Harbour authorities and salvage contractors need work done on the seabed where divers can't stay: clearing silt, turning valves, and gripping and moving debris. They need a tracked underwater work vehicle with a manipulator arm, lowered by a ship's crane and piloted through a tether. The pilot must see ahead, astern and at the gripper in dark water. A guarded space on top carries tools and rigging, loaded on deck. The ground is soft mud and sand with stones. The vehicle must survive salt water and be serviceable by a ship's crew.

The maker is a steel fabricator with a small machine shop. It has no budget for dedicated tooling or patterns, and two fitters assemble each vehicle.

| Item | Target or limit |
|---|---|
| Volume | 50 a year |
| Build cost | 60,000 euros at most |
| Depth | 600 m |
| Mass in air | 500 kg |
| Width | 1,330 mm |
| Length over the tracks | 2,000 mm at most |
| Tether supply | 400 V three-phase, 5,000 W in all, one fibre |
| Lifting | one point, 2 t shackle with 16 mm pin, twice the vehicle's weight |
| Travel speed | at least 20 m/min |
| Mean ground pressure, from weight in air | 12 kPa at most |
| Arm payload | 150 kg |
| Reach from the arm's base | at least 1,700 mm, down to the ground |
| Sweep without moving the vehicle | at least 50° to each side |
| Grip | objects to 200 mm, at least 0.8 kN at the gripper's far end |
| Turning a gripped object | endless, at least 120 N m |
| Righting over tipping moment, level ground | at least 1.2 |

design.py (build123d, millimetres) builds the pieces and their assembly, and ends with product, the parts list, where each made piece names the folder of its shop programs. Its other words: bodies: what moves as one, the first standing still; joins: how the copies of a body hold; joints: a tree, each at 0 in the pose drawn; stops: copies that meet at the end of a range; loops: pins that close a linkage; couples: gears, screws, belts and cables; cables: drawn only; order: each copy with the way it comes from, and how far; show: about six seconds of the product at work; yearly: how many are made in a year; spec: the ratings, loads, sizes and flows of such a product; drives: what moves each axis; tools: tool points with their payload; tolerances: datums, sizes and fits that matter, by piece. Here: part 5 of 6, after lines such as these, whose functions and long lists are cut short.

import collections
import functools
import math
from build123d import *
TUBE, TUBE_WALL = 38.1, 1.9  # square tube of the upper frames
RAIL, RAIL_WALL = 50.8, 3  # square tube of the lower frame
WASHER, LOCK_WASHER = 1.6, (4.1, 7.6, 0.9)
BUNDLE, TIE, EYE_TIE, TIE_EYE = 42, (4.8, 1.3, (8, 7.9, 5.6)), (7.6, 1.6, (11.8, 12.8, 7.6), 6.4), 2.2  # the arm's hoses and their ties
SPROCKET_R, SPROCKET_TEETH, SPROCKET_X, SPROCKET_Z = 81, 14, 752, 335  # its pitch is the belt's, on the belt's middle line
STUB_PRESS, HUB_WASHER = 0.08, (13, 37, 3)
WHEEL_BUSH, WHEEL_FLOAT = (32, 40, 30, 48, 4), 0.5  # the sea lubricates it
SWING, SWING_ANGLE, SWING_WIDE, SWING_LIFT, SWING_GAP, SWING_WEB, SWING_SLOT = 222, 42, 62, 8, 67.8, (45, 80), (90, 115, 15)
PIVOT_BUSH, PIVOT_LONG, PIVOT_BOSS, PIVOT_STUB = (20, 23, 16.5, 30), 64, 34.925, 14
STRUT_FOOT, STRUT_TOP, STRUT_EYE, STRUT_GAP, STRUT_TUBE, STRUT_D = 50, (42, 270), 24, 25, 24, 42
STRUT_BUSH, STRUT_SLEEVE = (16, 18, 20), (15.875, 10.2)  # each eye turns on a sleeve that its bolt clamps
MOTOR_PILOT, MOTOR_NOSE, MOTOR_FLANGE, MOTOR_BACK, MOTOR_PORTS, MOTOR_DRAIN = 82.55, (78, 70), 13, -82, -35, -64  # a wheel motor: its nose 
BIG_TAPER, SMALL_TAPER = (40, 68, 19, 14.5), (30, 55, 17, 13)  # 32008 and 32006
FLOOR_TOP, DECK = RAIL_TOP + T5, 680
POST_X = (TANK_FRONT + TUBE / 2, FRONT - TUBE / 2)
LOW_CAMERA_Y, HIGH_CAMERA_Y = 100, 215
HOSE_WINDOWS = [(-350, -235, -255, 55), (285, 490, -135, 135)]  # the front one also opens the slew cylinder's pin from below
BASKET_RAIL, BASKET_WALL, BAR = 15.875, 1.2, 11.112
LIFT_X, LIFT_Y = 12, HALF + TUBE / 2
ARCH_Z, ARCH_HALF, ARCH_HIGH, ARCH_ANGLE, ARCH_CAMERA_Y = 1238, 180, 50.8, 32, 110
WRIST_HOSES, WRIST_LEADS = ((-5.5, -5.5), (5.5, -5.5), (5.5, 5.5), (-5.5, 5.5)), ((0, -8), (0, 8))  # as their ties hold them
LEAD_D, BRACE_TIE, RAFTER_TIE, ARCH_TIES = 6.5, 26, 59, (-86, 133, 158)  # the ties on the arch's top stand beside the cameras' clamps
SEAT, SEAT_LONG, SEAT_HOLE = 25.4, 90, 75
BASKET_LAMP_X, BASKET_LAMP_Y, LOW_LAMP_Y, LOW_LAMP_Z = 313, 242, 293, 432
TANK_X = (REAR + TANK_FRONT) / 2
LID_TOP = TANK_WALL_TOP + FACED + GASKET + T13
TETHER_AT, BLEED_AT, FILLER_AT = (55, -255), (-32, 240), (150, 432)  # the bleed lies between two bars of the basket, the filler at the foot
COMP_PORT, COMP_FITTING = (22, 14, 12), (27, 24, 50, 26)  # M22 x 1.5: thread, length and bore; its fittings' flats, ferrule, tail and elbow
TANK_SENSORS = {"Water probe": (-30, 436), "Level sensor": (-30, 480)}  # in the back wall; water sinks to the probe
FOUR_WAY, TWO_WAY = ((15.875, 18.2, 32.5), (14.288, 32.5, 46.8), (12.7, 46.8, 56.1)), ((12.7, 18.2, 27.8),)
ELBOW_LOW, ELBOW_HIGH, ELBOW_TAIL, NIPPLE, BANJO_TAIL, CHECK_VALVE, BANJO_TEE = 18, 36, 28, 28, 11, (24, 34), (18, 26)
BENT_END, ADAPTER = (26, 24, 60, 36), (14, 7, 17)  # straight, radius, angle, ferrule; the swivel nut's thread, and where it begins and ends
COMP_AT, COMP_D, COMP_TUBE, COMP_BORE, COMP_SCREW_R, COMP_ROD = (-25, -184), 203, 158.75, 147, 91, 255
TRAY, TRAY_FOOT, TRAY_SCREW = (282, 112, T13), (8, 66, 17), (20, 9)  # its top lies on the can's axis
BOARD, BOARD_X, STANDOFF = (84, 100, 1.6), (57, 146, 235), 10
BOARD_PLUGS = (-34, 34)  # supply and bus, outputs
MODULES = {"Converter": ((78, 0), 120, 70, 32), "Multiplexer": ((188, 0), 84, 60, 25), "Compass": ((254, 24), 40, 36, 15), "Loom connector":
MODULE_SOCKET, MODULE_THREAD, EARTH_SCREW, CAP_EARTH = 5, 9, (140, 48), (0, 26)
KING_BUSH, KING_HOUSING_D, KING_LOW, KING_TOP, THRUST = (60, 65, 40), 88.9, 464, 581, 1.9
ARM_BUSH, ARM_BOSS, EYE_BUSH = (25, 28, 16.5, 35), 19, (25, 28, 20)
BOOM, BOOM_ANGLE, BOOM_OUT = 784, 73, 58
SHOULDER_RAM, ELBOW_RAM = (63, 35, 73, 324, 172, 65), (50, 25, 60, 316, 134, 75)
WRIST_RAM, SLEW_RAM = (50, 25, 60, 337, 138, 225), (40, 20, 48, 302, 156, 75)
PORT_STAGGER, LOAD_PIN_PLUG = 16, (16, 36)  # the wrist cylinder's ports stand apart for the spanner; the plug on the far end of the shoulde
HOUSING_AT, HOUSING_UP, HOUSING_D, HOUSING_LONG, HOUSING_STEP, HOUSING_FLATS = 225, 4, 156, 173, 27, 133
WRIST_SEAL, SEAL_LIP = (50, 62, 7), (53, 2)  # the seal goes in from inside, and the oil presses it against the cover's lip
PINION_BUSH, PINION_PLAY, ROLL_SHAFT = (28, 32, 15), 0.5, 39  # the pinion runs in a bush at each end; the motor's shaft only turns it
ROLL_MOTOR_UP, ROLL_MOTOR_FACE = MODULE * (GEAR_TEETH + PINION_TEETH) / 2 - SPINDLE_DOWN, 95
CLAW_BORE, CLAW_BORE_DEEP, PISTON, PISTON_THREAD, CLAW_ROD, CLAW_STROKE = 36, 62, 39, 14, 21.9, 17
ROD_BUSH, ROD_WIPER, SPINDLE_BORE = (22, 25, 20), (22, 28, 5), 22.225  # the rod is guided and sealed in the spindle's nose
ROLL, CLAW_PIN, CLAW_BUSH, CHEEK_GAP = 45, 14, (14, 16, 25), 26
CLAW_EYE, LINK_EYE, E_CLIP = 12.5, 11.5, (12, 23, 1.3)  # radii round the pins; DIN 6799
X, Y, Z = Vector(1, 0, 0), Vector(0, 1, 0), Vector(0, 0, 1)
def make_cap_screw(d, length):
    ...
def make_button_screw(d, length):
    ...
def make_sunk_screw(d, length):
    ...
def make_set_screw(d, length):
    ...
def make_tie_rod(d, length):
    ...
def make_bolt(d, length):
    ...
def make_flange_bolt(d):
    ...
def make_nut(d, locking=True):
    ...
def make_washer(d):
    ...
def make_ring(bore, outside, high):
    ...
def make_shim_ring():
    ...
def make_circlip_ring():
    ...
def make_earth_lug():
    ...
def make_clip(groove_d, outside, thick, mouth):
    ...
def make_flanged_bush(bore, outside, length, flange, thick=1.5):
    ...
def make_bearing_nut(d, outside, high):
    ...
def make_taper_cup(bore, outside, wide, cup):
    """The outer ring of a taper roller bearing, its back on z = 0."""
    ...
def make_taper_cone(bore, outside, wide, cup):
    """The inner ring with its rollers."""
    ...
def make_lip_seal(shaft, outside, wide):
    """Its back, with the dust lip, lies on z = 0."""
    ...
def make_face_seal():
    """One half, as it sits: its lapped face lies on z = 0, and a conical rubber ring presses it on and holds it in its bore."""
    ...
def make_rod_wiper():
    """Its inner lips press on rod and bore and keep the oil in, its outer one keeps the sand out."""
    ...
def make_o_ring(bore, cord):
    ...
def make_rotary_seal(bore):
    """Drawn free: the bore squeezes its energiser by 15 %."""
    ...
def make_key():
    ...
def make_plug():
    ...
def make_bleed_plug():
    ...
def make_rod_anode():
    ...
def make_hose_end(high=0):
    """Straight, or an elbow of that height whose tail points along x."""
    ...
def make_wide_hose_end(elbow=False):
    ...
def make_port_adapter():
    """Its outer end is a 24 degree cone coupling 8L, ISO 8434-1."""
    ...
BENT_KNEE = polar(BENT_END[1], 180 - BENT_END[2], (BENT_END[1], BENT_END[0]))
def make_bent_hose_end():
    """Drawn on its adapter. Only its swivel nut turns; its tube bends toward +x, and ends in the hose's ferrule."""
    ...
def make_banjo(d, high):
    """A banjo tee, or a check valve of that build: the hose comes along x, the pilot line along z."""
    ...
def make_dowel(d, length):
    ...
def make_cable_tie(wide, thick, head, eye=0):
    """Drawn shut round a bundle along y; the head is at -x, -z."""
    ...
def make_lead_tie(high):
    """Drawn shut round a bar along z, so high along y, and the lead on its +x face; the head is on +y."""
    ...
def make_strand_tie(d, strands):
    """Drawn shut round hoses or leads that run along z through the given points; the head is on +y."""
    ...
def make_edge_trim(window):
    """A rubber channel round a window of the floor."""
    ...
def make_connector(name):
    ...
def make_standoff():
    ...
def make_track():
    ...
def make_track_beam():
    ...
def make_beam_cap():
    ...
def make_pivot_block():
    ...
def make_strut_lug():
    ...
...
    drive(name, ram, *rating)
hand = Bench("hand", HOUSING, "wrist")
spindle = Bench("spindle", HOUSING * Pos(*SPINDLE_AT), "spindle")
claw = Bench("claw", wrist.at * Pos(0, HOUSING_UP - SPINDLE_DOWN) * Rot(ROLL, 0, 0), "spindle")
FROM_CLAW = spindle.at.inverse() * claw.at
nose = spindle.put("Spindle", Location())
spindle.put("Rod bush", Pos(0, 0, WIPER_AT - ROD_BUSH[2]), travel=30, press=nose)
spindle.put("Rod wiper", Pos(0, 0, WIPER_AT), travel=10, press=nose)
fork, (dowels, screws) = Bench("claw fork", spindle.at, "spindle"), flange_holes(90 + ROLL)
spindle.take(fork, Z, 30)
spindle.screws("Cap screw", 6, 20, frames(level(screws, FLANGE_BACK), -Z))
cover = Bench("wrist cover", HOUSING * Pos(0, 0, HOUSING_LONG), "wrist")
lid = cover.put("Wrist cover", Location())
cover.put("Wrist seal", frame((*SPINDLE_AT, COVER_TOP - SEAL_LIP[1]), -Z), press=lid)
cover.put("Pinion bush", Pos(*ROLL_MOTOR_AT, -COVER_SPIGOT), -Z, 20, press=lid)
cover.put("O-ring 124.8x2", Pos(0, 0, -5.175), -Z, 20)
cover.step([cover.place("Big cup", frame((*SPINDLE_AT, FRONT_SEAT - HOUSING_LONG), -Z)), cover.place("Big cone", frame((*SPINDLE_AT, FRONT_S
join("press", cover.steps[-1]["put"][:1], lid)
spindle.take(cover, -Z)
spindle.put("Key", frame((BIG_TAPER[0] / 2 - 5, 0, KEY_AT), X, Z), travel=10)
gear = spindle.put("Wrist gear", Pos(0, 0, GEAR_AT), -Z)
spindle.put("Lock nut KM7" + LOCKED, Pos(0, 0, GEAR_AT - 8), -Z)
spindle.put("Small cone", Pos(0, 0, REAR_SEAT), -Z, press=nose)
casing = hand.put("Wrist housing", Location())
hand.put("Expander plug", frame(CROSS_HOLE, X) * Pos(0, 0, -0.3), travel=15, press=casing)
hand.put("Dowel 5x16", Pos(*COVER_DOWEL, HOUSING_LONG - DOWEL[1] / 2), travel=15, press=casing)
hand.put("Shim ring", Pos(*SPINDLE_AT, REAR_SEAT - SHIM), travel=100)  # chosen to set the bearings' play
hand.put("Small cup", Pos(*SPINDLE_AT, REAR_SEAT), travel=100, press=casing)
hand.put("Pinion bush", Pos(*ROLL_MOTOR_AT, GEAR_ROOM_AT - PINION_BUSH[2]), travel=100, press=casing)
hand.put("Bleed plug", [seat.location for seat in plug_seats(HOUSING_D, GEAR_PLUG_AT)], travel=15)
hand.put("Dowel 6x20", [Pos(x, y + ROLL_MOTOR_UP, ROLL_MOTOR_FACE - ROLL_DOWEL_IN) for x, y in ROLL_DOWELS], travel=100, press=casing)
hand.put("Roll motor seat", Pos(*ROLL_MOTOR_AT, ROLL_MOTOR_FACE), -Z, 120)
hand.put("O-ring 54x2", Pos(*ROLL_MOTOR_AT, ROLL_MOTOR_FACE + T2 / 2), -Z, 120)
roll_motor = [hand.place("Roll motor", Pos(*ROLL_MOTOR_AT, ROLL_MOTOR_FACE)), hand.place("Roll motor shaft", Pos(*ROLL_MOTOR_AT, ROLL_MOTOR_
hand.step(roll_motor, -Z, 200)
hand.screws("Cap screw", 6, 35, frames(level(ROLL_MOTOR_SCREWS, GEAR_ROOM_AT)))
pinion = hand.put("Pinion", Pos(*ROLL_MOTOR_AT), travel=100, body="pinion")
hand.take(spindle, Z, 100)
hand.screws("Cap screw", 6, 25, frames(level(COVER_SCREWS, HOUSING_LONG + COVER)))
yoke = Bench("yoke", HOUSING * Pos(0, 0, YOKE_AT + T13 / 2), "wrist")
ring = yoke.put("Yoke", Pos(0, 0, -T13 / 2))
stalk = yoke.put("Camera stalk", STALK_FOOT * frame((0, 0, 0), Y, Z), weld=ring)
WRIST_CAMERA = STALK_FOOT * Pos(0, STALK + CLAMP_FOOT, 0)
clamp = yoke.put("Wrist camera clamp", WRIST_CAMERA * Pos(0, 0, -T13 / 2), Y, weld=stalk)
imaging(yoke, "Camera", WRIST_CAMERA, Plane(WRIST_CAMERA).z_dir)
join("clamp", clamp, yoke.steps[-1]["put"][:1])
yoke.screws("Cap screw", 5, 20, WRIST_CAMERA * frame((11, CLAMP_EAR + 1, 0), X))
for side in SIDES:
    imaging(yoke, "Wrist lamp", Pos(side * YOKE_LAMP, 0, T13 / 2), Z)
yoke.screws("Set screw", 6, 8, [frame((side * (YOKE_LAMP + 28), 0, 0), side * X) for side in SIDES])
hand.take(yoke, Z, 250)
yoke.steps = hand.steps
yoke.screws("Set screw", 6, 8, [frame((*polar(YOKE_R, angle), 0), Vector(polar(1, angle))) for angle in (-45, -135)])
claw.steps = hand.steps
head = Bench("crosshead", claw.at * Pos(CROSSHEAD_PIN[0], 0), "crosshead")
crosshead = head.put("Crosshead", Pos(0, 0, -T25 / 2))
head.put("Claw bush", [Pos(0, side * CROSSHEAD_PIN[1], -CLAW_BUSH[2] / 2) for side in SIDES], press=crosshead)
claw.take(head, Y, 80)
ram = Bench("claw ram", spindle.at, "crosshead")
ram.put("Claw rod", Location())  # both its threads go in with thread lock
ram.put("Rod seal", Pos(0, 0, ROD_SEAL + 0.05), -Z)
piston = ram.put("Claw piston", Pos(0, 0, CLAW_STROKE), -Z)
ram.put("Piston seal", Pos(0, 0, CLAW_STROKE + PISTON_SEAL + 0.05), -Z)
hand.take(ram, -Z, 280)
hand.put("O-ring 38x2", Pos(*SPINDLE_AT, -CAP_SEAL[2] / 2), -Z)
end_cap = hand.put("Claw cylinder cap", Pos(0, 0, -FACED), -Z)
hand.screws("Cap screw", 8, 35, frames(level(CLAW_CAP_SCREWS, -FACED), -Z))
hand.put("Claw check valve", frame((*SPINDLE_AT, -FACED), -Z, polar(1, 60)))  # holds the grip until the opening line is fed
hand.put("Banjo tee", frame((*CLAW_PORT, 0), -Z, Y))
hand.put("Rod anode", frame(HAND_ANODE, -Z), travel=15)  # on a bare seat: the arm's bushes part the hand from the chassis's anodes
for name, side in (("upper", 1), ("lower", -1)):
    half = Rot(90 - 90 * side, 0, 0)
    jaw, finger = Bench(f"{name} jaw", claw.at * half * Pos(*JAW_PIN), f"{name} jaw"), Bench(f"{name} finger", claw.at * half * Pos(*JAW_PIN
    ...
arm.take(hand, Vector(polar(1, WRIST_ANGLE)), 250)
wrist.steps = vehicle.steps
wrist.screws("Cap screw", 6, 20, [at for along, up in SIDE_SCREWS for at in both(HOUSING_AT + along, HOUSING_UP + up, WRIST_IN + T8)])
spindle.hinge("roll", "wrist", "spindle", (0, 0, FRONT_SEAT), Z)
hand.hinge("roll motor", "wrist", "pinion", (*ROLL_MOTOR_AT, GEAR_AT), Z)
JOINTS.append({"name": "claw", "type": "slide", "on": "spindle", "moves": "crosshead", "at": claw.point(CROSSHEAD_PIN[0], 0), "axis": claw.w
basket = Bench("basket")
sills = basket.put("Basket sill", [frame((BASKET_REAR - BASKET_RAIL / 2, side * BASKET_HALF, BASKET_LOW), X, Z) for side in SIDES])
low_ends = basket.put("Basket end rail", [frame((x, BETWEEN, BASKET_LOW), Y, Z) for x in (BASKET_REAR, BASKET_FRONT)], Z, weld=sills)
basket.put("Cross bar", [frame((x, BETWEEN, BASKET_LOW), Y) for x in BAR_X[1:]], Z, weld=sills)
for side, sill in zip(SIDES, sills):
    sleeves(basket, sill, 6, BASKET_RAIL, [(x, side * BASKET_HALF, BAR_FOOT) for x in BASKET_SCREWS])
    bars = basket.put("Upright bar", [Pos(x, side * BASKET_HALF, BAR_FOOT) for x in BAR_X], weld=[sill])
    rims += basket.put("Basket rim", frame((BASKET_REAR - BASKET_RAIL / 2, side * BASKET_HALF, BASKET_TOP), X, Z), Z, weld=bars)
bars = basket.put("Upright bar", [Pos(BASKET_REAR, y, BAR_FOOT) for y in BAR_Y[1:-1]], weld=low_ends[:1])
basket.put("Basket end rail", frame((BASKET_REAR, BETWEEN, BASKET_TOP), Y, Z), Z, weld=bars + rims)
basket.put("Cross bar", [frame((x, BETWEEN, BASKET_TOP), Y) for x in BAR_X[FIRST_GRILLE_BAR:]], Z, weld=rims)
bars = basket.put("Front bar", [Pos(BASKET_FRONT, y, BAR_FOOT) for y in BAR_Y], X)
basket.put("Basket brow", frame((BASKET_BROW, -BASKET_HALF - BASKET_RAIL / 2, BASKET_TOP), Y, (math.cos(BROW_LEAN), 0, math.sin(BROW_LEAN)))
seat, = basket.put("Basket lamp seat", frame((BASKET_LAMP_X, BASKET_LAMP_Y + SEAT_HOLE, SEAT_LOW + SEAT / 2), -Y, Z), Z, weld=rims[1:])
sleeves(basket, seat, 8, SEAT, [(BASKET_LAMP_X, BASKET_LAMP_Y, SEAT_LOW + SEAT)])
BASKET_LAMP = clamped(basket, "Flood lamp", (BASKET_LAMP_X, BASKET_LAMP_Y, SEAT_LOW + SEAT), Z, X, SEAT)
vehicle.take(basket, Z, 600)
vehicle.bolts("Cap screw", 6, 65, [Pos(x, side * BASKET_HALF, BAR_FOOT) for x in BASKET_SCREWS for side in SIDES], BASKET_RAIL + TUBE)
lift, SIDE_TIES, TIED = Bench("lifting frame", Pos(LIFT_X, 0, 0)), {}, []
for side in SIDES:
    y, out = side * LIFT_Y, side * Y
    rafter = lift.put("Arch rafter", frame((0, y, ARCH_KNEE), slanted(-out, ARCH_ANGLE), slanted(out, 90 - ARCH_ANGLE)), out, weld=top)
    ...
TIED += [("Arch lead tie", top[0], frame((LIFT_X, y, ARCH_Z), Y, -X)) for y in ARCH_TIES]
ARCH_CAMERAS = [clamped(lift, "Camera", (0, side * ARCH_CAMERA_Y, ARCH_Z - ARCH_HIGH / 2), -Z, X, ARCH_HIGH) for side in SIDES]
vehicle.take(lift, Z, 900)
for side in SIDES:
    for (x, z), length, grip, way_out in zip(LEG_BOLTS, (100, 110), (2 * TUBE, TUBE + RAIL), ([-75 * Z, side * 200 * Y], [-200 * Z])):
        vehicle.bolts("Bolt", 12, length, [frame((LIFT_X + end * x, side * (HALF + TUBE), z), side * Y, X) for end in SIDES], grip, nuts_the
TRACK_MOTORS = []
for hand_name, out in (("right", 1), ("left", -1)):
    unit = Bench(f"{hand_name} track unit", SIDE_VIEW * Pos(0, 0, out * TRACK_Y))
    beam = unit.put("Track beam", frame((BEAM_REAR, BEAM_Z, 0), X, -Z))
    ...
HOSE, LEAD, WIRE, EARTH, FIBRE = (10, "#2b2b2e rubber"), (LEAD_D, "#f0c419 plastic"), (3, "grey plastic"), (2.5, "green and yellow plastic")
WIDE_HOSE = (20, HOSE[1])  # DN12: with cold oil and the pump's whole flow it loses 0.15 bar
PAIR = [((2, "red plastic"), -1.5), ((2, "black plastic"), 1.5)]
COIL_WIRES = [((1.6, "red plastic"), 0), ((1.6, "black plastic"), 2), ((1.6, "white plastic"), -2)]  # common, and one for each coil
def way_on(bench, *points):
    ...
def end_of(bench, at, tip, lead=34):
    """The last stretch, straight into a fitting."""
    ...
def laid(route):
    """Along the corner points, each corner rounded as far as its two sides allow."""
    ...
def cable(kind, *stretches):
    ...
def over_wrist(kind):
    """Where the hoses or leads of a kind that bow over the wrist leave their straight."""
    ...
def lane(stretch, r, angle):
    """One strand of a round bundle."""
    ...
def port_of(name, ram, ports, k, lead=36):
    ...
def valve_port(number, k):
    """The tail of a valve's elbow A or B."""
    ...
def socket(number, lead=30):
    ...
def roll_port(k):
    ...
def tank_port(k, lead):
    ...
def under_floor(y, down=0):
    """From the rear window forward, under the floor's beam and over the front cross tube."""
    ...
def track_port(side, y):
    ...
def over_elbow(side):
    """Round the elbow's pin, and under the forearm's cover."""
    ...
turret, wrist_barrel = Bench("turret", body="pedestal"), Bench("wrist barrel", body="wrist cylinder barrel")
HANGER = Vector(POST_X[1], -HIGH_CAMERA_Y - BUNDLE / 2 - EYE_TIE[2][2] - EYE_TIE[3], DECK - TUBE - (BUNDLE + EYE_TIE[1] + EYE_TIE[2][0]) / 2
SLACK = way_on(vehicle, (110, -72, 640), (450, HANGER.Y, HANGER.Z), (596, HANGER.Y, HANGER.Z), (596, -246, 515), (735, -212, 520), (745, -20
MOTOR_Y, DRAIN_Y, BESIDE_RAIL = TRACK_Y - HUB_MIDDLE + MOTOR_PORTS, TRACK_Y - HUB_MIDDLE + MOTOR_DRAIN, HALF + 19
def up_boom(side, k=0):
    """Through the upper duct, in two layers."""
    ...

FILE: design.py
for k in (0, 1):
    def to_boom(number):
        start = valve_port(number, k)
        y, z = start[0][1].Y, start[0][1].Z
        strand = lane(SLACK, *((16, 90 * number + 45 * k) if number < 4 else (5.8, 120 * k)))
        return start + way_on(vehicle, (-310, y, z), (-150, 12 * number - 92, 632 + 14 * k)) + strand

    def into_boom(number, side):
        return to_boom(number) + way_on(boom, (0, 23 + 11 * k, side), (110, 37 + 11 * k, side))
    wide = 30 - 60 * k
    cable(HOSE, to_boom(0), way_on(boom, (0, 22 + 11 * k, -31), (62, -8 + 11 * k, -43), (235 + 12 * k, 18 + 11 * k, -43), (250, -56, -34)), [("shoulder cylinder barrel", Vector(806, -0.8 * wide, 890))], port_of("Shoulder", SHOULDER_RAM, X, k))
    cable(HOSE, into_boom(1, 16), way_on(boom, (340, 76, 20 * k - 10)), port_of("Elbow", ELBOW_RAM, -X, k, 70))
    bent = PLACES["Bent hose end"][k] * Pos(BENT_KNEE[0], 0, BENT_KNEE[1]) * Rot(0, BENT_END[2], 0)
    cable(HOSE, into_boom(2, -18), up_boom(-30, k), way_on(boom, (BOOM + 52, 42 + 11 * k, -30)), way_on(forearm, (-10, 56 + 8 * k, 20 * k - 24)), end_of(wrist_barrel, bent, BENT_END[3], 45))
    cable(HOSE, into_boom(3, 5), up_boom(5, k), over_elbow(-10.2 * k), way_on(forearm, (235, 91, -16 - 11 * k), (350, 116, -28 - 11 * k)),
          way_on(wrist, (135, 270, -14 - 11 * k), (212, 215, -2 - 11 * k), (132, 110, 11 - 22 * k), (142, 42, 11 - 22 * k)), roll_port(1 - k))
    claw_end = PLACES[("Claw check valve", "Banjo tee")[k]][0] * frame((0, 0, BANJO_TAIL), X)
    cable(HOSE, into_boom(4, -6), up_boom(-16, k), over_elbow(-20.4 - 10.2 * k), way_on(forearm, (235, 103, -20.4 - 9.6 * k), (350, 124, -28 - 11 * k)), way_on(wrist, (130, 281, -14 - 11 * k), (228 + 42 * k, 238 + 12 * k, -25 - 5 * k)),
          end_of(wrist, claw_end, ELBOW_TAIL, 65 + 45 * k))

    z, low = 442 - 18 * k, 385 - 13 * k
    cable(HOSE, valve_port(5, k), way_on(vehicle, (-290, -230, z), (-200, -292 - 12 * k, 540), (-100, -292 - 12 * k, 623), (310, -292 - 12 * k, 623), (375 - 25 * k, -BESIDE_RAIL, 630 - 10 * k), (485 - 22 * k, -BESIDE_RAIL, 560 - 30 * k),
                                         (490 - 22 * k, -BESIDE_RAIL, 333 - 14 * k), (590, -MOTOR_Y, 347 - 24 * k)), track_port(0, 12 - 24 * k))
    cable(HOSE, valve_port(6, k), way_on(vehicle, (-310 - 20 * k, -190, z), (-270 - 20 * k, -150, low)), under_floor(-70, 13 * k), way_on(vehicle, (405 + 12 * k, -76, low)), port_of("Slew", SLEW_RAM, Y, 1 - k, 42))
    cable(HOSE, valve_port(7, k), way_on(vehicle, (-310 - 20 * k, -150, z), (-270 - 20 * k, -100, low)), under_floor(100, 13 * k), way_on(vehicle, (420, 110, low), (470, 190, 345 - 22 * k), (570, MOTOR_Y, 347 - 24 * k)), track_port(1, 24 * k - 12))
    cable(HOSE, valve_port(8, k), way_on(vehicle, (-318 - 14 * k, -110, z), (-318 - 14 * k, -92, 588), (-318 - 14 * k, 40, 600 + 12 * k), (-200, 173 + 24 * k, 606), (-90, 173 + 24 * k, 600)),
          end_of(vehicle, DREDGE * frame((-58, 24 * k - 12, 166), -X), NIPPLE, 40))
FILTER_TAILS = [end_of(vehicle, at * frame((0, 0, ELBOW_LOW), X), ELBOW_TAIL, lead) for at, lead in zip(FILTER_ELBOWS, (92, 50))]
cable(HOSE, end_of(vehicle, pump.at * GEAR_PUMP * Pos(22, 0, 92), NIPPLE, 42)[::-1], FILTER_TAILS[0])
cable(HOSE, FILTER_TAILS[1][::-1], end_of(vehicle, PLACES["Hose end"][0], NIPPLE, 150))
cable(WIDE_HOSE, end_of(vehicle, PLACES["Wide hose end"][0], COMP_FITTING[2], 30)[::-1], end_of(vehicle, bowl.at * BOWL_ELBOW * frame((0, 0, COMP_FITTING[3]), X), COMP_FITTING[2], 230))
for k, side in enumerate(SIDES):  # the drains are as wide as the other hoses, so that the face seals and the wrist's seal stand under 2.5 bar with cold oil
    y = (-90, 122)[k]
    cable(HOSE, tank_port(k, 75), way_on(vehicle, (-310, 25 * side + 15, 385), (-270, y * 0.6, 378)), under_floor(y), way_on(vehicle, (420, side * 135, 385), (480, side * 180, 340), (570, side * DRAIN_Y, SPROCKET_Z)),
          end_of(vehicle, TRACK_MOTORS[k] * frame((-51, 0, MOTOR_DRAIN), -X), NIPPLE)[1:])
cable(HOSE, tank_port(2, 63), way_on(vehicle, (-342, -24, 570), (-300, -30, 650), (-150, -32, 640)), lane(SLACK, 5.8, 240), way_on(boom, (0, 24, 29), (110, 38, 29)), up_boom(17), over_elbow(10.2),
      way_on(forearm, (235, 100, 26), (335, 112, 38)), way_on(wrist, (128, 140, 30), (142, -80, 64), (142, -80, -6), (142, HOUSING_UP + ROLL_MOTOR_UP - 10, 8)), roll_port(2))  # its slack hangs between the wrist plates
cable((5, HOSE[1]), end_of(wrist, PLACES["Banjo tee"][0], BANJO_TEE[1] + 12, 52)[::-1], end_of(wrist, PLACES["Claw check valve"][0], CHECK_VALVE[1] + 12, 25))

hanger = Bench("hanger", frame((POST_X[1], -HIGH_CAMERA_Y, DECK - TUBE), -Z, X))
hanger.steps = vehicle.steps
vehicle.put("Eye tie", frame(HANGER, -Y, -Z), -Z, 8, X * 60)
hanger.bolts("Cap screw", 6, 50, [Pos(0, 0, TIE_EYE)], TIE_EYE + TUBE)
for _, at, along in laid(SLACK)[4:8:3]:
    vehicle.steps.append({"put": [vehicle.place("Cable tie", frame(at, along) * Rot(90, 0, 0))], "in_place": "tied"})
for name, bar, at in TIED:
    vehicle.steps.append({"put": [vehicle.place(name, at)], "in_place": "tied"})
    join("tie", vehicle.steps[-1]["put"], [bar])

cable((10, HOSE[1]), socket(1, 30), socket(5, 30)[::-1])
cable((12, HOSE[1]), socket(0, 26), socket(4, 26)[::-1])
cable(LEAD, socket(2, 50), way_on(vehicle, (-308, -42, 440), (-312, -52, 378), (-385, -90, 378), (-430, -LOW_CAMERA_Y, 313)), end_of(vehicle, REAR_LAMP, LAMP_TAIL)[1:])
cable(LEAD, socket(12), way_on(vehicle, (255, -130, 520), (320, -200, 530), (400, -248, 470), (500, -248, 440), (572, -248, 430), (572, -LOW_LAMP_Y, LOW_LAMP_Z)), end_of(vehicle, LOW_LAMPS[0], LAMP_TAIL)[1:])
cable(LEAD, socket(14, 23), way_on(vehicle, (228, -8, 502), (300, 100, 515), (320, 200, 530), (400, 248, 470), (500, 248, 440), (572, 248, 430), (572, LOW_LAMP_Y, LOW_LAMP_Z)), end_of(vehicle, LOW_LAMPS[1], LAMP_TAIL)[1:])


def up_frame(side, inward, beyond):
    """Through the basket's floor, up the rear faces of the rear brace and the rafter, and so far beyond the rafter's tie."""
    brace, rafter = [at * Pos((TUBE + LEAD_D) / 2, side * inward) for at in SIDE_TIES[side]]
    y, z = side * (268 - 1.2 * inward), 753 + inward
    return way_on(vehicle, (-160, y, 635), (-160, y, z), (-160, side * (LIFT_Y - inward), z),
                  *[(at * Pos(0, 0, far)).position for at, far in ((brace, inward - 21), (brace, 350), (rafter, -RAFTER_TIE - inward), (rafter, beyond))])


def to_arch_camera(k, turn):
    """Under the ties of the arch's top, and in a bow to the camera's tail."""
    return way_on(vehicle, (BEHIND_ARCH, turn, ARCH_Z), (BEHIND_ARCH - 45, turn, ARCH_Z), (-175, turn, ARCH_Z - 25)) + end_of(vehicle, ARCH_CAMERAS[k], CAMERA_TAIL, 85)


BEHIND_ARCH = LIFT_X - (TUBE + LEAD_D) / 2
cable(LEAD, socket(3), way_on(vehicle, (-280, -130, 585), (-230, -230, 590)), up_frame(-1, 0, 126), to_arch_camera(0, ARCH_TIES[0] + 50))
cable(LEAD, socket(6), way_on(vehicle, (-290, 60, 520), (-290, 62, 630), (-230, 215, 630)), up_frame(1, 0, 126), to_arch_camera(1, ARCH_TIES[1] - 70))
cable(LEAD, socket(8), way_on(vehicle, (250, 120, 600), (235, 230, 620), (185, 268, 630), (185, 268, 1120)), end_of(vehicle, BASKET_LAMP, LAMP_TAIL, 70))
cable(LEAD, socket(7), way_on(vehicle, (-300, 0, 378), (-380, 70, 378), (-430, LOW_CAMERA_Y, 313)), end_of(vehicle, REAR_CAMERA, CAMERA_TAIL)[1:])
cable(LEAD, socket(13, 23), way_on(vehicle, (228, -42, 500), (340, -100, 495), (415, -100, 490)), end_of(vehicle, LOW_CAMERA, CAMERA_TAIL, 19.6))
cable(LEAD, socket(15), way_on(vehicle, (290, 100, 560)), end_of(vehicle, HIGH_CAMERA, CAMERA_TAIL, 80))
CAMERA_BIGHT = [(208, 178, 34), (208, 182, 92), (138, 170, 92), (138, 162, 22)]  # its slack for the wrist's swing

for k, (at, tail, last) in enumerate(((PLACES["Wrist lamp"][0], WRIST_LAMP_TAIL, [(222, 198, 45), (146, 100, 105), (200, 5, 118)]), (yoke.at * WRIST_CAMERA, CAMERA_TAIL, CAMERA_BIGHT),
                                      (PLACES["Wrist lamp"][1], WRIST_LAMP_TAIL, [(210, 194, 20), (245, 112, -100), (196, 5, -118)]))):
    step, side = 8 * k, 32 - 6.6 * k
    cable(LEAD, socket(9 + k), way_on(vehicle, (330, -100 - step, 572), (470, -205 - step, 572), (570, -205 - step, 578), (572 + step, -250, 690), (572 + step, -248, 805 + step), (572 + step, -140, 835 + step)),
          way_on(turret, (590, -50, 790 - step), (650, -44, 735 - step), (745, -44, 790 - step)), way_on(boom, (140, -118 + step, 44), (265, -85 + step, 42), (330, -26 + step, 42), (455, -14 + step, 42), (535, 70, side + 11), (700, 40, side + 11), (748, 35, side + 1)),
          over_elbow(side), way_on(forearm, (235, 112 + step, 28), (335, 130 + step, 30)), way_on(wrist, (125, 158 + step, 26), *last), end_of(wrist, at, tail, 40))
cable((LEAD_D, HOSE[1]), socket(16), way_on(vehicle, (300, -10, 500), (390, 205, 560), (580, 230, 535), (660, 330, 550), (770, 300, 610)), end_of(turret, PLACES["Load pin"][0], LOAD_PIN_PLUG[1], 40))
for name, ends in (("Wrist hose tie", over_wrist(HOSE)[:4]), ("Wrist lead tie", over_wrist(LEAD))):
    middle, way = [sum(each, Vector()) / len(ends) for each in zip(*ends)]
    vehicle.steps.append({"put": [vehicle.place(name, frame(middle - way.normalized() * TIE[0], way, Z.cross(way)), "wrist")], "in_place": "tied"})

# in the tank's oil and in the can
TETHER_END = (TANK_X + TETHER_AT[0], TETHER_AT[1])
for kind, aside in (((8, HOSE[1]), 0), (EARTH, 6)):
    cable(kind, way_on(vehicle, (TETHER_END[0] - aside, TETHER_END[1], LID_TOP - 14), (TETHER_END[0] - aside, TETHER_END[1], 577), (-560 - aside, -200, 580), (-560 - aside, 60, 585), (-560 - aside, 216 + aside, 560)),
          end_of(vehicle, pump.at * Pos(51 + aside, 0, 0), -30, 60 + aside))
cable((6, HOSE[1]), way_on(vehicle, (TETHER_END[0] + 6, TETHER_END[1], LID_TOP - 14), (TETHER_END[0] + 6, TETHER_END[1], 584), (-500, 0, 584)), end_of(vehicle, SOCKETS[1][0], -11, 50))
for at, coils in [(at, 2) for at in PLACES["Valve cartridge"]] + [(PLACES["Relief valve"][0], 1)]:
    for kind, aside in COIL_WIRES[:coils + 1]:
        cable(kind, end_of(vehicle, SOCKETS[0][0] * Pos(0, aside), -11, 110)[::-1], end_of(vehicle, at * Pos(0, aside), 16 + 44 * coils, 106 - 44 * coils))
for name, lead in (("Oil sensor", 78), *[(name, 30) for name in TANK_SENSORS]):
    cable(WIRE, end_of(vehicle, SOCKETS[0][0] * Pos(0, -5), -11, 110)[::-1], end_of(vehicle, PLACES[name][0], 44, lead))
TRAY_EDGE = TRAY[1] / 2 + 4


def module_socket(name, place, side, down=-9):
    (x, y), _, wide, _ = MODULES[name]
    return way_on(tray, (x + place, side * (TRAY_EDGE - 2), down), (x + place, y + side * (wide / 2 + MODULE_SOCKET), down))


def from_cap(at):
    """In through a cap of the can, and round the tray's edge if it comes in above it. Gives the way and the side that it keeps to."""
    way = end_of(vehicle, at, -11, 38)[::-1]
    x, y, z = (tray.at.inverse() * Pos(way[-1][1])).position
    side, inward = math.copysign(1, y), math.copysign(1, TRAY[0] / 2 - x)
    onward = [(x + 20 * inward, side * (TRAY_EDGE - 2), 36), (x + 20 * inward, side * (TRAY_EDGE + 1), -9)] if z > 0 else [(x + 2 * inward, side * 44, -28)]
    return way + way_on(tray, *onward), side


def to_module(kind, at, name, place):
    way, side = from_cap(at)
    cable(kind, way, module_socket(name, place, side))


for k, x in enumerate(BOARD_X):
    top = TRAY[2] + STANDOFF + BOARD[2] + 14
    cable((5, WIRE[1]), way_on(tray, (x + BOARD_PLUGS[1], 0, top), (x + BOARD_PLUGS[1], 0, top + 20 + 5 * k), (45, -12, 58)), end_of(vehicle, SOCKETS[4][0], -11, 45))
    cable(WIRE, way_on(tray, (x + BOARD_PLUGS[0], 0, top), (x + BOARD_PLUGS[0], 0, top + 14), (x + BOARD_PLUGS[0], TRAY_EDGE - 2, top + 2), (x + BOARD_PLUGS[0], TRAY_EDGE + 1, -12)), module_socket("Converter", 10 * k - 10, 1))
for kind, name, numbers in ((WIRE, "Converter", (5, 2)), (WIRE, "Multiplexer", (3, 6, 7)), (FIBRE, "Multiplexer", (5,))):
    for number in numbers:
        to_module(kind, SOCKETS[number][0], name, 4 * number - 40)
# The front cap's leads and its earth end in one plug, with 190 mm to spare: the cap comes off, and the plug is drawn, before the tray is pulled out to the rear
(LOOM_X, LOOM_Y), LOOM_LONG, _, LOOM_HIGH = MODULES["Loom connector"]
SERVICE_LOOP = way_on(tray, (228, 16, -44), (165, 18, -38), (165, -18, -38), (285, -18, -40), (285, LOOM_Y, -LOOM_HIGH / 2), (LOOM_X + LOOM_LONG / 2 + 2 * MODULE_SOCKET, LOOM_Y, -LOOM_HIGH / 2))
for k in range(len(FRONT_SOCKETS)):
    cable(WIRE, from_cap(SOCKETS[8 + k][0])[0], lane(SERVICE_LOOP, 4.5, 40 * k))
cable(EARTH, end_of(tray, CAP_STUDS[1], 9, 28)[::-1], way_on(tray, (262, TRAY_EDGE - 6, 42), (250, TRAY_EDGE + 2.5, -9)), SERVICE_LOOP)
for name, place, start in (("Converter", 36, 5), ("Converter", 42, 0), ("Multiplexer", 20, -5)):
    cable(WIRE, module_socket("Loom connector", start, -1)[::-1], module_socket(name, place, -1))
cable(EARTH, module_socket("Loom connector", 0, 1)[:0:-1], way_on(tray, (LOOM_X, 0, -34), (110, 44, -28)), end_of(tray, TRAY_STUD, 9, 25))
cable(EARTH, from_cap(SOCKETS[5][0])[0], end_of(tray, TRAY_STUD, 9, 50))
cable(EARTH, end_of(tray, SOCKETS[5][0], -11, 46)[::-1], way_on(tray, (22, 0, 70)), end_of(tray, CAP_STUDS[0], 9, 24))
cable(EARTH, way_on(vehicle, (TETHER_END[0], TETHER_END[1] + 6, LID_TOP - 14), (TETHER_END[0], TETHER_END[1] + 6, 580), (-478, 0, 576)), end_of(vehicle, TANK_STUD, 9, 20))
for kind, aside in PAIR:
    cable(kind, module_socket("Converter", 52, -1, aside - 9)[::-1], module_socket("Multiplexer", -35, -1, aside - 9))
    to_module(kind, PLACES["Depth sensor"][0] * Pos(aside, 0), "Multiplexer", aside)
    cable(kind, module_socket("Multiplexer", 34, 1, aside - 9)[::-1], module_socket("Compass", 0, 1, aside - 9))


if __name__ == "__main__":
    assembly = Compound(children=[
        *[at * make_cross_tube() for at in PLACES["Cross tube"]],  # Cross tube
        *[at * make_cross_flange() for at in PLACES["Cross flange"]],  # Cross flange
        *[at * make_lower_rail() for at in PLACES["Lower rail"]],  # Lower rail
        *[at * make_lower_cross() for at in PLACES["Lower cross"]],  # Lower cross
        *[at * make_floor_beam() for at in PLACES["Floor beam"]],  # Floor beam
        *[at * make_floor() for at in PLACES["Floor"]],  # Floor
        *[at * make_post() for at in PLACES["Post"]],  # Post
        *[at * make_upper_rail() for at in PLACES["Upper rail"]],  # Upper rail
        *[at * make_lamp_seat() for at in PLACES["Low lamp seat"]],  # Low lamp seat
        *[at * make_arm_cheek() for at in PLACES["Arm cheek"]],  # Arm cheek
        *[at * make_anchor_plate() for at in PLACES["Anchor plate"]],  # Anchor plate
        *[at * make_bearer() for at in PLACES["Bearer"]],  # Bearer
        *[at * make_bearer_tie() for at in PLACES["Bearer tie"]],  # Bearer tie
        *[at * make_tie_packing() for at in PLACES["Tie packing"]],  # Tie packing
        *[at * make_upper_cross() for at in PLACES["Upper cross"]],  # Upper cross
        *[at * make_anode() for at in PLACES["Anode"]],  # Anode
        *[at * make_edge_trim(HOSE_WINDOWS[0]) for at in PLACES["Rear edge trim"]],  # Rear edge trim
        *[at * make_edge_trim(HOSE_WINDOWS[1]) for at in PLACES["Front edge trim"]],  # Front edge trim
        *[at * make_camera() for at in PLACES["Camera"]],  # Camera
        *[at * make_clamp() for at in PLACES["Clamp"]],  # Clamp
        *[at * make_window(48) for at in PLACES["Camera window"]],  # Camera window
        *[at * make_flood_lamp() for at in PLACES["Flood lamp"]],  # Flood lamp
        *[at * make_window(88) for at in PLACES["Flood lamp window"]],  # Flood lamp window
        *[at * make_tank_bulkhead() for at in PLACES["Tank bulkhead"]],  # Tank bulkhead
        *[at * make_tank_bottom() for at in PLACES["Tank bottom"]],  # Tank bottom
        *[at * make_tank_back() for at in PLACES["Tank back"]],  # Tank back
        *[at * make_tank_side() for at in PLACES["Tank side"]],  # Tank side
        *[at * make_tank_rim() for at in PLACES["Tank rim"]],  # Tank rim
        *[at * make_hose_end(ELBOW_LOW) for at in PLACES["Low elbow"]],  # Low elbow
        *[at * make_pressure_filter() for at in PLACES["Pressure filter"]],  # Pressure filter
        *[at * make_fill_coupling() for at in PLACES["Fill coupling"]],  # Fill coupling
        *[at * make_pump_motor() for at in PLACES["Pump motor"]],  # Pump motor
        *[at * make_gear_pump() for at in PLACES["Gear pump"]],  # Gear pump
        *[at * make_manifold() for at in PLACES["Manifold"]],  # Manifold
        *[at * make_expander_plug() for at in PLACES["Expander plug"]],  # Expander plug
        *[at * make_plug() for at in PLACES["Port plug"]],  # Port plug
        *[at * make_hose_end() for at in PLACES["Hose end"]],  # Hose end
        *[at * make_wide_hose_end() for at in PLACES["Wide hose end"]],  # Wide hose end
        *[at * make_wide_hose_end(True) for at in PLACES["Wide elbow"]],  # Wide elbow
        *[at * make_oil_sensor() for at in PLACES["Oil sensor"]],  # Oil sensor
        *[at * make_oil_sensor() for at in PLACES["Level sensor"]],  # Level sensor
        *[at * make_oil_sensor() for at in PLACES["Water probe"]],  # Water probe

        *[at * make_cartridge(FOUR_WAY, 2) for at in PLACES["Valve cartridge"]],  # Valve cartridge
        *[at * make_cartridge(TWO_WAY, 1) for at in PLACES["Relief valve"]],  # Relief valve
        *[at * make_hose_end(ELBOW_HIGH) for at in PLACES["High elbow"]],  # High elbow
        *[at * make_manifold_gasket() for at in PLACES["Manifold gasket"]],  # Manifold gasket
        *[at * make_connector("Valve connector") for at in PLACES["Valve connector"]],  # Valve connector
        *[at * make_connector("Supply connector") for at in PLACES["Supply connector"]],  # Supply connector
        *[at * make_earth_lug() for at in PLACES["Earth lug"]],  # Earth lug
        *[at * make_clip(*LOCK_WASHER, 0.4) for at in PLACES["Lock washer"]],  # Lock washer
        *[at * make_lid_gasket() for at in PLACES["Lid gasket"]],  # Lid gasket
        *[at * make_tank_lid() for at in PLACES["Tank lid"]],  # Tank lid
        *[at * make_tether_socket() for at in PLACES["Tether socket"]],  # Tether socket
        *[at * make_tank_relief() for at in PLACES["Tank relief valve"]],  # Tank relief valve
        *[at * make_compensator_bowl() for at in PLACES["Compensator bowl"]],  # Compensator bowl
        *[at * make_diaphragm() for at in PLACES["Diaphragm"]],  # Diaphragm
        *[at * make_compensator_piston() for at in PLACES["Compensator piston"]],  # Compensator piston
        *[at * make_compensator_spring() for at in PLACES["Compensator spring"]],  # Compensator spring
        *[at * make_compensator_tube() for at in PLACES["Compensator tube"]],  # Compensator tube
        *[at * make_compensator_lid() for at in PLACES["Compensator lid"]],  # Compensator lid
        *[at * make_tie_rod(8, COMP_ROD) for at in PLACES["Tie rod M8x255"]],  # Tie rod M8x255
        *[at * make_dredge_pump() for at in PLACES["Dredge pump"]],  # Dredge pump
        *[at * make_rear_can_cap() for at in PLACES["Rear can cap"]],  # Rear can cap
        *[at * make_connector("Lamp connector") for at in PLACES["Lamp connector"]],  # Lamp connector
        *[at * make_connector("Bulkhead connector") for at in PLACES["Bulkhead connector"]],  # Bulkhead connector
        *[at * make_can_cap() for at in PLACES["Can cap"]],  # Can cap
        *[at * make_depth_sensor() for at in PLACES["Depth sensor"]],  # Depth sensor
        *[at * make_rod_anode() for at in PLACES["Rod anode"]],  # Rod anode
        *[at * make_tray() for at in PLACES["Tray"]],  # Tray
        *[at * make_module("Converter") for at in PLACES["Converter"]],  # Converter
        *[at * make_module("Multiplexer") for at in PLACES["Multiplexer"]],  # Multiplexer
        *[at * make_module("Compass") for at in PLACES["Compass"]],  # Compass
        *[at * make_module("Loom connector") for at in PLACES["Loom connector"]],  # Loom connector
        *[at * make_standoff() for at in PLACES["Standoff"]],  # Standoff
        *[at * make_driver_board() for at in PLACES["Driver board"]],  # Driver board
        *[at * make_can_tube() for at in PLACES["Can tube"]],  # Can tube
        *[at * make_saddle() for at in PLACES["Saddle"]],  # Saddle
        *[at * make_barrel(SLEW_RAM, Y) for at in PLACES["Slew barrel"]],  # Slew barrel
        *[at * make_ram_rod(SLEW_RAM) for at in PLACES["Slew rod"]],  # Slew rod
        *[at * make_ring(*EYE_BUSH) for at in PLACES["Eye bush"]],  # Eye bush
        *[at * make_clevis_pin() for at in PLACES["Clevis pin"]],  # Clevis pin
        *[at * make_circlip_ring() for at in PLACES["Circlip"]],  # Circlip
        *[at * make_crank_hub() for at in PLACES["Crank hub"]],  # Crank hub
        *[at * make_crank_plate() for at in PLACES["Crank plate"]],  # Crank plate
        *[at * make_slew_housing() for at in PLACES["Slew housing"]],  # Slew housing
        *[at * make_base_plate() for at in PLACES["Base plate"]],  # Base plate
        *[at * make_base_doubler() for at in PLACES["Base doubler"]],  # Base doubler
        *[at * make_ring(*KING_BUSH) for at in PLACES["Kingpin bush"]],  # Kingpin bush
        *[at * make_thrust_washer() for at in PLACES["Thrust washer"]],  # Thrust washer
        *[at * make_kingpin() for at in PLACES["Kingpin"]],  # Kingpin
        *[at * make_turntable() for at in PLACES["Turntable"]],  # Turntable
        *[at * make_pedestal_plate() for at in PLACES["Pedestal plate"]],  # Pedestal plate
        *[at * make_ram_lug() for at in PLACES["Ram lug"]],  # Ram lug
        *[at * make_kingpin_washer() for at in PLACES["Kingpin washer"]],  # Kingpin washer
        *[at * make_flange_bolt(12) for at in PLACES["Flange bolt, thread lock"]],  # Flange bolt, thread lock
        *[at * make_flange_bolt(10) for at in PLACES["Pivot bolt, thread lock"]],  # Pivot bolt, thread lock
        *[at * make_boom_plate() for at in PLACES["Boom plate"]],  # Boom plate
        *[at * make_boom_web() for at in PLACES["Boom web"]],  # Boom web
        *[at * make_boom_boss() for at in PLACES["Boom boss"]],  # Boom boss
        *[at * make_upper_liner() for at in PLACES["Upper liner"]],  # Upper liner
        *[at * make_lower_liner() for at in PLACES["Lower liner"]],  # Lower liner
        *[at * make_boom_back() for at in PLACES["Boom back"]],  # Boom back
        *[at * make_bush_boss() for at in PLACES["Bush boss"]],  # Bush boss
        *[at * make_flanged_bush(*ARM_BUSH) for at in PLACES["Arm bush"]],  # Arm bush
        *[at * make_forearm_plate() for at in PLACES["Forearm plate"]],  # Forearm plate
        *[at * make_forearm_web() for at in PLACES["Forearm web"]],  # Forearm web
        *[at * make_forearm_cover() for at in PLACES["Forearm cover"]],  # Forearm cover
        *[at * make_wrist_bulkhead() for at in PLACES["Wrist bulkhead"]],  # Wrist bulkhead
        *[at * make_wrist_lug() for at in PLACES["Wrist lug"]],  # Wrist lug
        *[at * make_lug_web() for at in PLACES["Lug web"]],  # Lug web
        *[at * make_wrist_plate() for at in PLACES["Wrist plate"]],  # Wrist plate
        *[at * make_wrist_boss() for at in PLACES["Wrist boss"]],  # Wrist boss
        *[at * make_barrel(SHOULDER_RAM, X) for at in PLACES["Shoulder barrel"]],  # Shoulder barrel
        *[at * make_ram_rod(SHOULDER_RAM) for at in PLACES["Shoulder rod"]],  # Shoulder rod
        *[at * make_barrel(ELBOW_RAM, -X) for at in PLACES["Elbow barrel"]],  # Elbow barrel
        *[at * make_ram_rod(ELBOW_RAM) for at in PLACES["Elbow rod"]],  # Elbow rod
        *[at * make_barrel(WRIST_RAM, Y, True) for at in PLACES["Wrist barrel"]],  # Wrist barrel
        *[at * make_ram_rod(WRIST_RAM, True) for at in PLACES["Wrist rod"]],  # Wrist rod
        *[at * make_port_adapter() for at in PLACES["Port adapter"]],  # Port adapter
        *[at * make_bent_hose_end() for at in PLACES["Bent hose end"]],  # Bent hose end
        *[at * make_load_pin() for at in PLACES["Load pin"]],  # Load pin
        *[at * make_pedestal_pin() for at in PLACES["Pedestal pin"]],  # Pedestal pin
        *[at * make_pin_cap() for at in PLACES["Pedestal cap"]],  # Pedestal cap
        *[at * make_boom_pin() for at in PLACES["Boom pin"]],  # Boom pin
        *[at * make_pin_cap() for at in PLACES["Pin cap"]],  # Pin cap
        *[at * make_forearm_pin() for at in PLACES["Forearm pin"]],  # Forearm pin
        *[at * make_wrist_pin() for at in PLACES["Wrist pin"]],  # Wrist pin
        *[at * make_wrist_cap() for at in PLACES["Wrist cap"]],  # Wrist cap
        *[at * make_spindle() for at in PLACES["Spindle"]],  # Spindle
        *[at * make_claw_cheek() for at in PLACES["Claw cheek"]],  # Claw cheek
        *[at * make_cheek_tie() for at in PLACES["Cheek tie"]],  # Cheek tie
        *[at * make_claw_flange() for at in PLACES["Claw flange"]],  # Claw flange
        *[at * make_ring(*ROD_BUSH) for at in PLACES["Rod bush"]],  # Rod bush
        *[at * make_rod_wiper() for at in PLACES["Rod wiper"]],  # Rod wiper
        *[at * make_wrist_cover() for at in PLACES["Wrist cover"]],  # Wrist cover
        *[at * make_lip_seal(*WRIST_SEAL) for at in PLACES["Wrist seal"]],  # Wrist seal
        *[at * make_ring(*PINION_BUSH) for at in PLACES["Pinion bush"]],  # Pinion bush
        *[at * make_taper_cup(*BIG_TAPER) for at in PLACES["Big cup"]],  # Big cup
        *[at * make_taper_cone(*BIG_TAPER) for at in PLACES["Big cone"]],  # Big cone
        *[at * make_key() for at in PLACES["Key"]],  # Key
        *[at * make_wrist_gear() for at in PLACES["Wrist gear"]],  # Wrist gear
        *[at * make_bearing_nut(35, 52, 8) for at in PLACES["Lock nut KM7, thread lock"]],  # Lock nut KM7, thread lock
        *[at * make_taper_cone(*SMALL_TAPER) for at in PLACES["Small cone"]],  # Small cone
        *[at * make_wrist_housing() for at in PLACES["Wrist housing"]],  # Wrist housing
        *[at * make_dowel(*DOWEL) for at in PLACES["Dowel 5x16"]],  # Dowel 5x16
        *[at * make_dowel(*BIG_DOWEL) for at in PLACES["Dowel 6x20"]],  # Dowel 6x20
        *[at * make_bleed_plug() for at in PLACES["Bleed plug"]],  # Bleed plug
        *[at * make_shim_ring() for at in PLACES["Shim ring"]],  # Shim ring
        *[at * make_taper_cup(*SMALL_TAPER) for at in PLACES["Small cup"]],  # Small cup
        *[at * make_roll_motor_seat() for at in PLACES["Roll motor seat"]],  # Roll motor seat
        *[at * make_roll_motor() for at in PLACES["Roll motor"]],  # Roll motor
        *[at * make_roll_motor_shaft() for at in PLACES["Roll motor shaft"]],  # Roll motor shaft
        *[at * make_pinion() for at in PLACES["Pinion"]],  # Pinion
        *[at * make_yoke() for at in PLACES["Yoke"]],  # Yoke
        *[at * make_camera_stalk() for at in PLACES["Camera stalk"]],  # Camera stalk
        *[at * make_clamp() for at in PLACES["Wrist camera clamp"]],  # Wrist camera clamp
        *[at * make_wrist_lamp() for at in PLACES["Wrist lamp"]],  # Wrist lamp
        *[at * make_window(60) for at in PLACES["Wrist lamp window"]],  # Wrist lamp window
        *[at * make_crosshead() for at in PLACES["Crosshead"]],  # Crosshead
        *[at * make_ring(*CLAW_BUSH) for at in PLACES["Claw bush"]],  # Claw bush
        *[at * make_claw_rod() for at in PLACES["Claw rod"]],  # Claw rod
        *[at * make_rotary_seal(ROD_BUSH[0]) for at in PLACES["Rod seal"]],  # Rod seal
        *[at * make_claw_piston() for at in PLACES["Claw piston"]],  # Claw piston
        *[at * make_rotary_seal(CLAW_BORE) for at in PLACES["Piston seal"]],  # Piston seal
        *[at * make_claw_cylinder_cap() for at in PLACES["Claw cylinder cap"]],  # Claw cylinder cap
        *[at * make_banjo(*CHECK_VALVE) for at in PLACES["Claw check valve"]],  # Claw check valve
        *[at * make_banjo(*BANJO_TEE) for at in PLACES["Banjo tee"]],  # Banjo tee
        *[at * make_finger_tine() for at in PLACES["Finger tine"]],  # Finger tine
        *[at * make_finger_rung() for at in PLACES["Finger rung"]],  # Finger rung
        *[at * make_jaw() for at in PLACES["Jaw"]],  # Jaw
        *[at * make_claw_link() for at in PLACES["Claw link"]],  # Claw link
        *[at * make_claw_pin() for at in PLACES["Claw pin"]],  # Claw pin
        *[at * make_clip(*E_CLIP, 10.5) for at in PLACES["E-clip"]],  # E-clip
        *[at * make_basket_sill() for at in PLACES["Basket sill"]],  # Basket sill
        *[at * make_basket_end_rail() for at in PLACES["Basket end rail"]],  # Basket end rail
        *[at * make_cross_bar() for at in PLACES["Cross bar"]],  # Cross bar
        *[at * make_upright_bar() for at in PLACES["Upright bar"]],  # Upright bar
        *[at * make_basket_rim() for at in PLACES["Basket rim"]],  # Basket rim
        *[at * make_front_bar() for at in PLACES["Front bar"]],  # Front bar
        *[at * make_basket_brow() for at in PLACES["Basket brow"]],  # Basket brow
        *[at * make_lamp_seat() for at in PLACES["Basket lamp seat"]],  # Basket lamp seat
        *[at * make_arch_top() for at in PLACES["Arch top"]],  # Arch top
        *[at * make_lifting_eye() for at in PLACES["Lifting eye"]],  # Lifting eye
        *[at * make_arch_rafter() for at in PLACES["Arch rafter"]],  # Arch rafter
        *[at * make_trestle_post() for at in PLACES["Trestle post"]],  # Trestle post
        *[at * make_trestle_top() for at in PLACES["Trestle top"]],  # Trestle top
        *[at * make_trestle_brace() for at in PLACES["Trestle brace"]],  # Trestle brace
        *[at * make_trestle_leg() for at in PLACES["Trestle leg"]],  # Trestle leg
        *[at * make_shackle_bow() for at in PLACES["Shackle bow"]],  # Shackle bow
        *[at * make_shackle_pin() for at in PLACES["Shackle pin"]],  # Shackle pin
        *[at * make_track_beam() for at in PLACES["Track beam"]],  # Track beam
        *[at * make_beam_cap() for at in PLACES["Beam cap"]],  # Beam cap
        *[at * make_skid_post() for at in PLACES["Skid post"]],  # Skid post
        *[at * make_motor_spacer() for at in PLACES["Motor spacer"]],  # Motor spacer
        *[at * make_motor_plate() for at in PLACES["Motor plate"]],  # Motor plate
        *[at * make_pivot_block() for at in PLACES["Pivot block"]],  # Pivot block
        *[at * make_strut_lug() for at in PLACES["Strut lug"]],  # Strut lug
        *[at * make_flanged_bush(*PIVOT_BUSH) for at in PLACES["Pivot bush"]],  # Pivot bush
        *[at * make_skid() for at in PLACES["Skid"]],  # Skid
        *[at * make_outer_swing_plate() for at in PLACES["Outer swing plate"]],  # Outer swing plate
        *[at * make_inner_swing_plate() for at in PLACES["Inner swing plate"]],  # Inner swing plate
        *[at * make_swing_web() for at in PLACES["Swing web"]],  # Swing web
        *[at * make_bogie_plate() for at in PLACES["Bogie plate"]],  # Bogie plate
        *[at * make_bogie_boss() for at in PLACES["Bogie boss"]],  # Bogie boss
        *[at * make_axle_tube() for at in PLACES["Axle tube"]],  # Axle tube
        *[at * make_flanged_bush(*WHEEL_BUSH) for at in PLACES["Wheel bush"]],  # Wheel bush
        *[at * make_axle() for at in PLACES["Axle"]],  # Axle
        *[at * make_road_wheel() for at in PLACES["Road wheel"]],  # Road wheel
        *[at * make_ring(*HUB_WASHER) for at in PLACES["Hub washer"]],  # Hub washer
        *[at * make_pivot_pin() for at in PLACES["Pivot pin"]],  # Pivot pin
        *[at * make_strut_body(STRUT_STROKE) for at in PLACES["Strut body"]],  # Strut body
        *[at * make_strut_rod() for at in PLACES["Strut rod"]],  # Strut rod
        *[at * make_front_bogie_plate() for at in PLACES["Front bogie plate"]],  # Front bogie plate
        *[at * make_strut_body(FRONT_STROKE) for at in PLACES["Front strut body"]],  # Front strut body
        *[at * make_strut_rod() for at in PLACES["Front strut rod"]],  # Front strut rod
        *[at * make_ring(*STRUT_BUSH) for at in PLACES["Strut bush"]],  # Strut bush
        *[at * make_strut_sleeve(STRUT_GAP) for at in PLACES["Top strut sleeve"]],  # Top strut sleeve
        *[at * make_strut_sleeve(SWING_GAP) for at in PLACES["Foot strut sleeve"]],  # Foot strut sleeve
        *[at * make_idler_fork() for at in PLACES["Idler fork"]],  # Idler fork
        *[at * make_idler_wheel() for at in PLACES["Idler wheel"]],  # Idler wheel
        *[at * make_drive_hub() for at in PLACES["Drive hub"]],  # Drive hub
        *[at * make_face_seal() for at in PLACES["Face seal"]],  # Face seal
        *[at * make_seal_cup() for at in PLACES["Seal cup"]],  # Seal cup
        *[at * make_drive_shaft() for at in PLACES["Drive shaft"]],  # Drive shaft
        *[at * make_bearing_nut(40, 58, 9) for at in PLACES["Lock nut KM8, thread lock"]],  # Lock nut KM8, thread lock
        *[at * make_sprocket_drum() for at in PLACES["Sprocket drum"]],  # Sprocket drum
        *[at * make_sprocket_ring() for at in PLACES["Sprocket ring"]],  # Sprocket ring
        *[at * make_guide_ring() for at in PLACES["Guide ring"]],  # Guide ring
        *[at * make_sprocket_disc() for at in PLACES["Sprocket disc"]],  # Sprocket disc
        *[at * make_track_motor() for at in PLACES["Track motor"]],  # Track motor
        *[at * make_track_motor_shaft() for at in PLACES["Track motor shaft"]],  # Track motor shaft
        *[at * make_clamp_plate() for at in PLACES["Clamp plate"]],  # Clamp plate
        *[at * make_track() for at in PLACES["Track"]],  # Track
        *[at * make_cable_tie(*EYE_TIE) for at in PLACES["Eye tie"]],  # Eye tie
        *[at * make_cable_tie(*TIE) for at in PLACES["Cable tie"]],  # Cable tie
        *[at * make_lead_tie(ARCH_HIGH) for at in PLACES["Arch lead tie"]],  # Arch lead tie
        *[at * make_strand_tie(HOSE[0], WRIST_HOSES) for at in PLACES["Wrist hose tie"]],  # Wrist hose tie
        *[at * make_strand_tie(LEAD_D, WRIST_LEADS) for at in PLACES["Wrist lead tie"]],  # Wrist lead tie
        *[at * make_lead_tie(TUBE) for at in PLACES["Lead tie"]],  # Lead tie
        *[at * make_bolt(8, 70) for at in PLACES["Bolt M8x70"]],  # Bolt M8x70
        *[at * make_bolt(8, 80) for at in PLACES["Bolt M8x80"]],  # Bolt M8x80
        *[at * make_bolt(8, 110) for at in PLACES["Bolt M8x110"]],  # Bolt M8x110
        *[at * make_bolt(10, 50) for at in PLACES["Bolt M10x50"]],  # Bolt M10x50
        *[at * make_bolt(10, 100) for at in PLACES["Bolt M10x100"]],  # Bolt M10x100
        *[at * make_bolt(12, 70) for at in PLACES["Bolt M12x70"]],  # Bolt M12x70
        *[at * make_bolt(12, 70) for at in PLACES["Bolt M12x70, thread lock"]],  # Bolt M12x70, thread lock
        *[at * make_bolt(12, 80) for at in PLACES["Bolt M12x80"]],  # Bolt M12x80
        *[at * make_bolt(12, 100) for at in PLACES["Bolt M12x100"]],  # Bolt M12x100
        *[at * make_bolt(12, 110) for at in PLACES["Bolt M12x110"]],  # Bolt M12x110
        *[at * make_bolt(16, 100) for at in PLACES["Bolt M16x100"]],  # Bolt M16x100
        *[at * make_button_screw(8, 40) for at in PLACES["Button screw M8x40, thread lock"]],  # Button screw M8x40, thread lock
        *[at * make_button_screw(8, 50) for at in PLACES["Button screw M8x50, thread lock"]],  # Button screw M8x50, thread lock
        *[at * make_button_screw(8, 65) for at in PLACES["Button screw M8x65, thread lock"]],  # Button screw M8x65, thread lock
        *[at * make_cap_screw(3, 6) for at in PLACES["Cap screw M3x6, thread lock"]],  # Cap screw M3x6, thread lock
        *[at * make_cap_screw(4, 8) for at in PLACES["Cap screw M4x8"]],  # Cap screw M4x8
        *[at * make_cap_screw(4, 20) for at in PLACES["Cap screw M4x20, thread lock"]],  # Cap screw M4x20, thread lock
        *[at * make_cap_screw(5, 20) for at in PLACES["Cap screw M5x20, thread lock"]],  # Cap screw M5x20, thread lock
        *[at * make_cap_screw(5, 25) for at in PLACES["Cap screw M5x25, thread lock"]],  # Cap screw M5x25, thread lock
        *[at * make_cap_screw(6, 20) for at in PLACES["Cap screw M6x20, thread lock"]],  # Cap screw M6x20, thread lock
        *[at * make_cap_screw(6, 25) for at in PLACES["Cap screw M6x25, thread lock"]],  # Cap screw M6x25, thread lock
        *[at * make_cap_screw(6, 35) for at in PLACES["Cap screw M6x35, thread lock"]],  # Cap screw M6x35, thread lock
        *[at * make_cap_screw(6, 50) for at in PLACES["Cap screw M6x50"]],  # Cap screw M6x50
        *[at * make_cap_screw(6, 65) for at in PLACES["Cap screw M6x65"]],  # Cap screw M6x65
        *[at * make_cap_screw(6, 65) for at in PLACES["Cap screw M6x65, thread lock"]],  # Cap screw M6x65, thread lock
        *[at * make_cap_screw(8, 20) for at in PLACES["Cap screw M8x20, thread lock"]],  # Cap screw M8x20, thread lock
        *[at * make_cap_screw(8, 25) for at in PLACES["Cap screw M8x25"]],  # Cap screw M8x25
        *[at * make_cap_screw(8, 25) for at in PLACES["Cap screw M8x25, thread lock"]],  # Cap screw M8x25, thread lock
        *[at * make_cap_screw(8, 30) for at in PLACES["Cap screw M8x30"]],  # Cap screw M8x30
        *[at * make_cap_screw(8, 35) for at in PLACES["Cap screw M8x35, thread lock"]],  # Cap screw M8x35, thread lock
        *[at * make_cap_screw(8, 50) for at in PLACES["Cap screw M8x50, thread lock"]],  # Cap screw M8x50, thread lock
        *[at * make_cap_screw(8, 65) for at in PLACES["Cap screw M8x65"]],  # Cap screw M8x65
        *[at * make_cap_screw(8, 90) for at in PLACES["Cap screw M8x90, thread lock"]],  # Cap screw M8x90, thread lock
        *[at * make_cap_screw(8, 200) for at in PLACES["Cap screw M8x200"]],  # Cap screw M8x200
        *[at * make_cap_screw(10, 25) for at in PLACES["Cap screw M10x25, thread lock"]],  # Cap screw M10x25, thread lock
        *[at * make_nut(6) for at in PLACES["Lock nut M6"]],  # Lock nut M6
        *[at * make_nut(8) for at in PLACES["Lock nut M8"]],  # Lock nut M8
        *[at * make_nut(10) for at in PLACES["Lock nut M10"]],  # Lock nut M10
        *[at * make_nut(12) for at in PLACES["Lock nut M12"]],  # Lock nut M12
        *[at * make_nut(16, False) for at in PLACES["Nut M16"]],  # Nut M16
        *[at * make_o_ring(38, 2) for at in PLACES["O-ring 38x2"]],  # O-ring 38x2
        *[at * make_o_ring(46, 2) for at in PLACES["O-ring 46x2"]],  # O-ring 46x2
        *[at * make_o_ring(54, 2) for at in PLACES["O-ring 54x2"]],  # O-ring 54x2
        *[at * make_o_ring(82, 2) for at in PLACES["O-ring 82x2"]],  # O-ring 82x2
        *[at * make_o_ring(124.4, 3.53) for at in PLACES["O-ring 124.4x3.53"]],  # O-ring 124.4x3.53
        *[at * make_o_ring(124.8, 2) for at in PLACES["O-ring 124.8x2"]],  # O-ring 124.8x2
        *[at * make_o_ring(128.3, 3.53) for at in PLACES["O-ring 128.3x3.53"]],  # O-ring 128.3x3.53
        *[at * make_set_screw(6, 8) for at in PLACES["Set screw M6x8, thread lock"]],  # Set screw M6x8, thread lock
        *[at * make_sleeve(6, BASKET_RAIL) for at in PLACES["Sleeve M6x16"]],  # Sleeve M6x16
        *[at * make_sleeve(6, TUBE) for at in PLACES["Sleeve M6x38"]],  # Sleeve M6x38
        *[at * make_sleeve(8, SEAT) for at in PLACES["Sleeve M8x25"]],  # Sleeve M8x25
        *[at * make_sleeve(8, TUBE) for at in PLACES["Sleeve M8x38"]],  # Sleeve M8x38
        *[at * make_sleeve(8, RAIL) for at in PLACES["Sleeve M8x51"]],  # Sleeve M8x51
        *[at * make_sleeve(12, TUBE) for at in PLACES["Sleeve M12x38"]],  # Sleeve M12x38
        *[at * make_sleeve(12, RAIL) for at in PLACES["Sleeve M12x51"]],  # Sleeve M12x51
        *[at * make_sunk_screw(4, 12) for at in PLACES["Sunk screw M4x12, thread lock"]],  # Sunk screw M4x12, thread lock
        *[at * make_washer(8) for at in PLACES["Washer M8"]],  # Washer M8
    ])


# ================================================================ product
STEEL = "stainless steel 316"  # the pins of arm, claw and suspension and the claw rod are turned from strain-hardened bar
ALLOY, ACETAL = "aluminium 6061-T6", "acetal (POM)"
BLACK, YELLOW, BRIGHT, GREY, DARK = "#121214 paint", "#f0c419 paint", "stainless steel", "#55585c paint", "#1c1c1e plastic"
STANDARDS = {"Cap screw": "ISO4762", "Button screw": "ISO7380", "Sunk screw": "ISO10642", "Set screw": "ISO4026", "Tie rod": "ROD", "Bolt": "ISO4017", "Lock nut": "ISO7040", "Nut": "ISO4032", "Washer": "ISO7089", "Dowel": "ISO2338", "O-ring": "ORING"}


def made(material, finish, *names):
    return {name: {"folder": name.lower().replace(" ", "_"), "material": material, "finish": finish} for name in names}
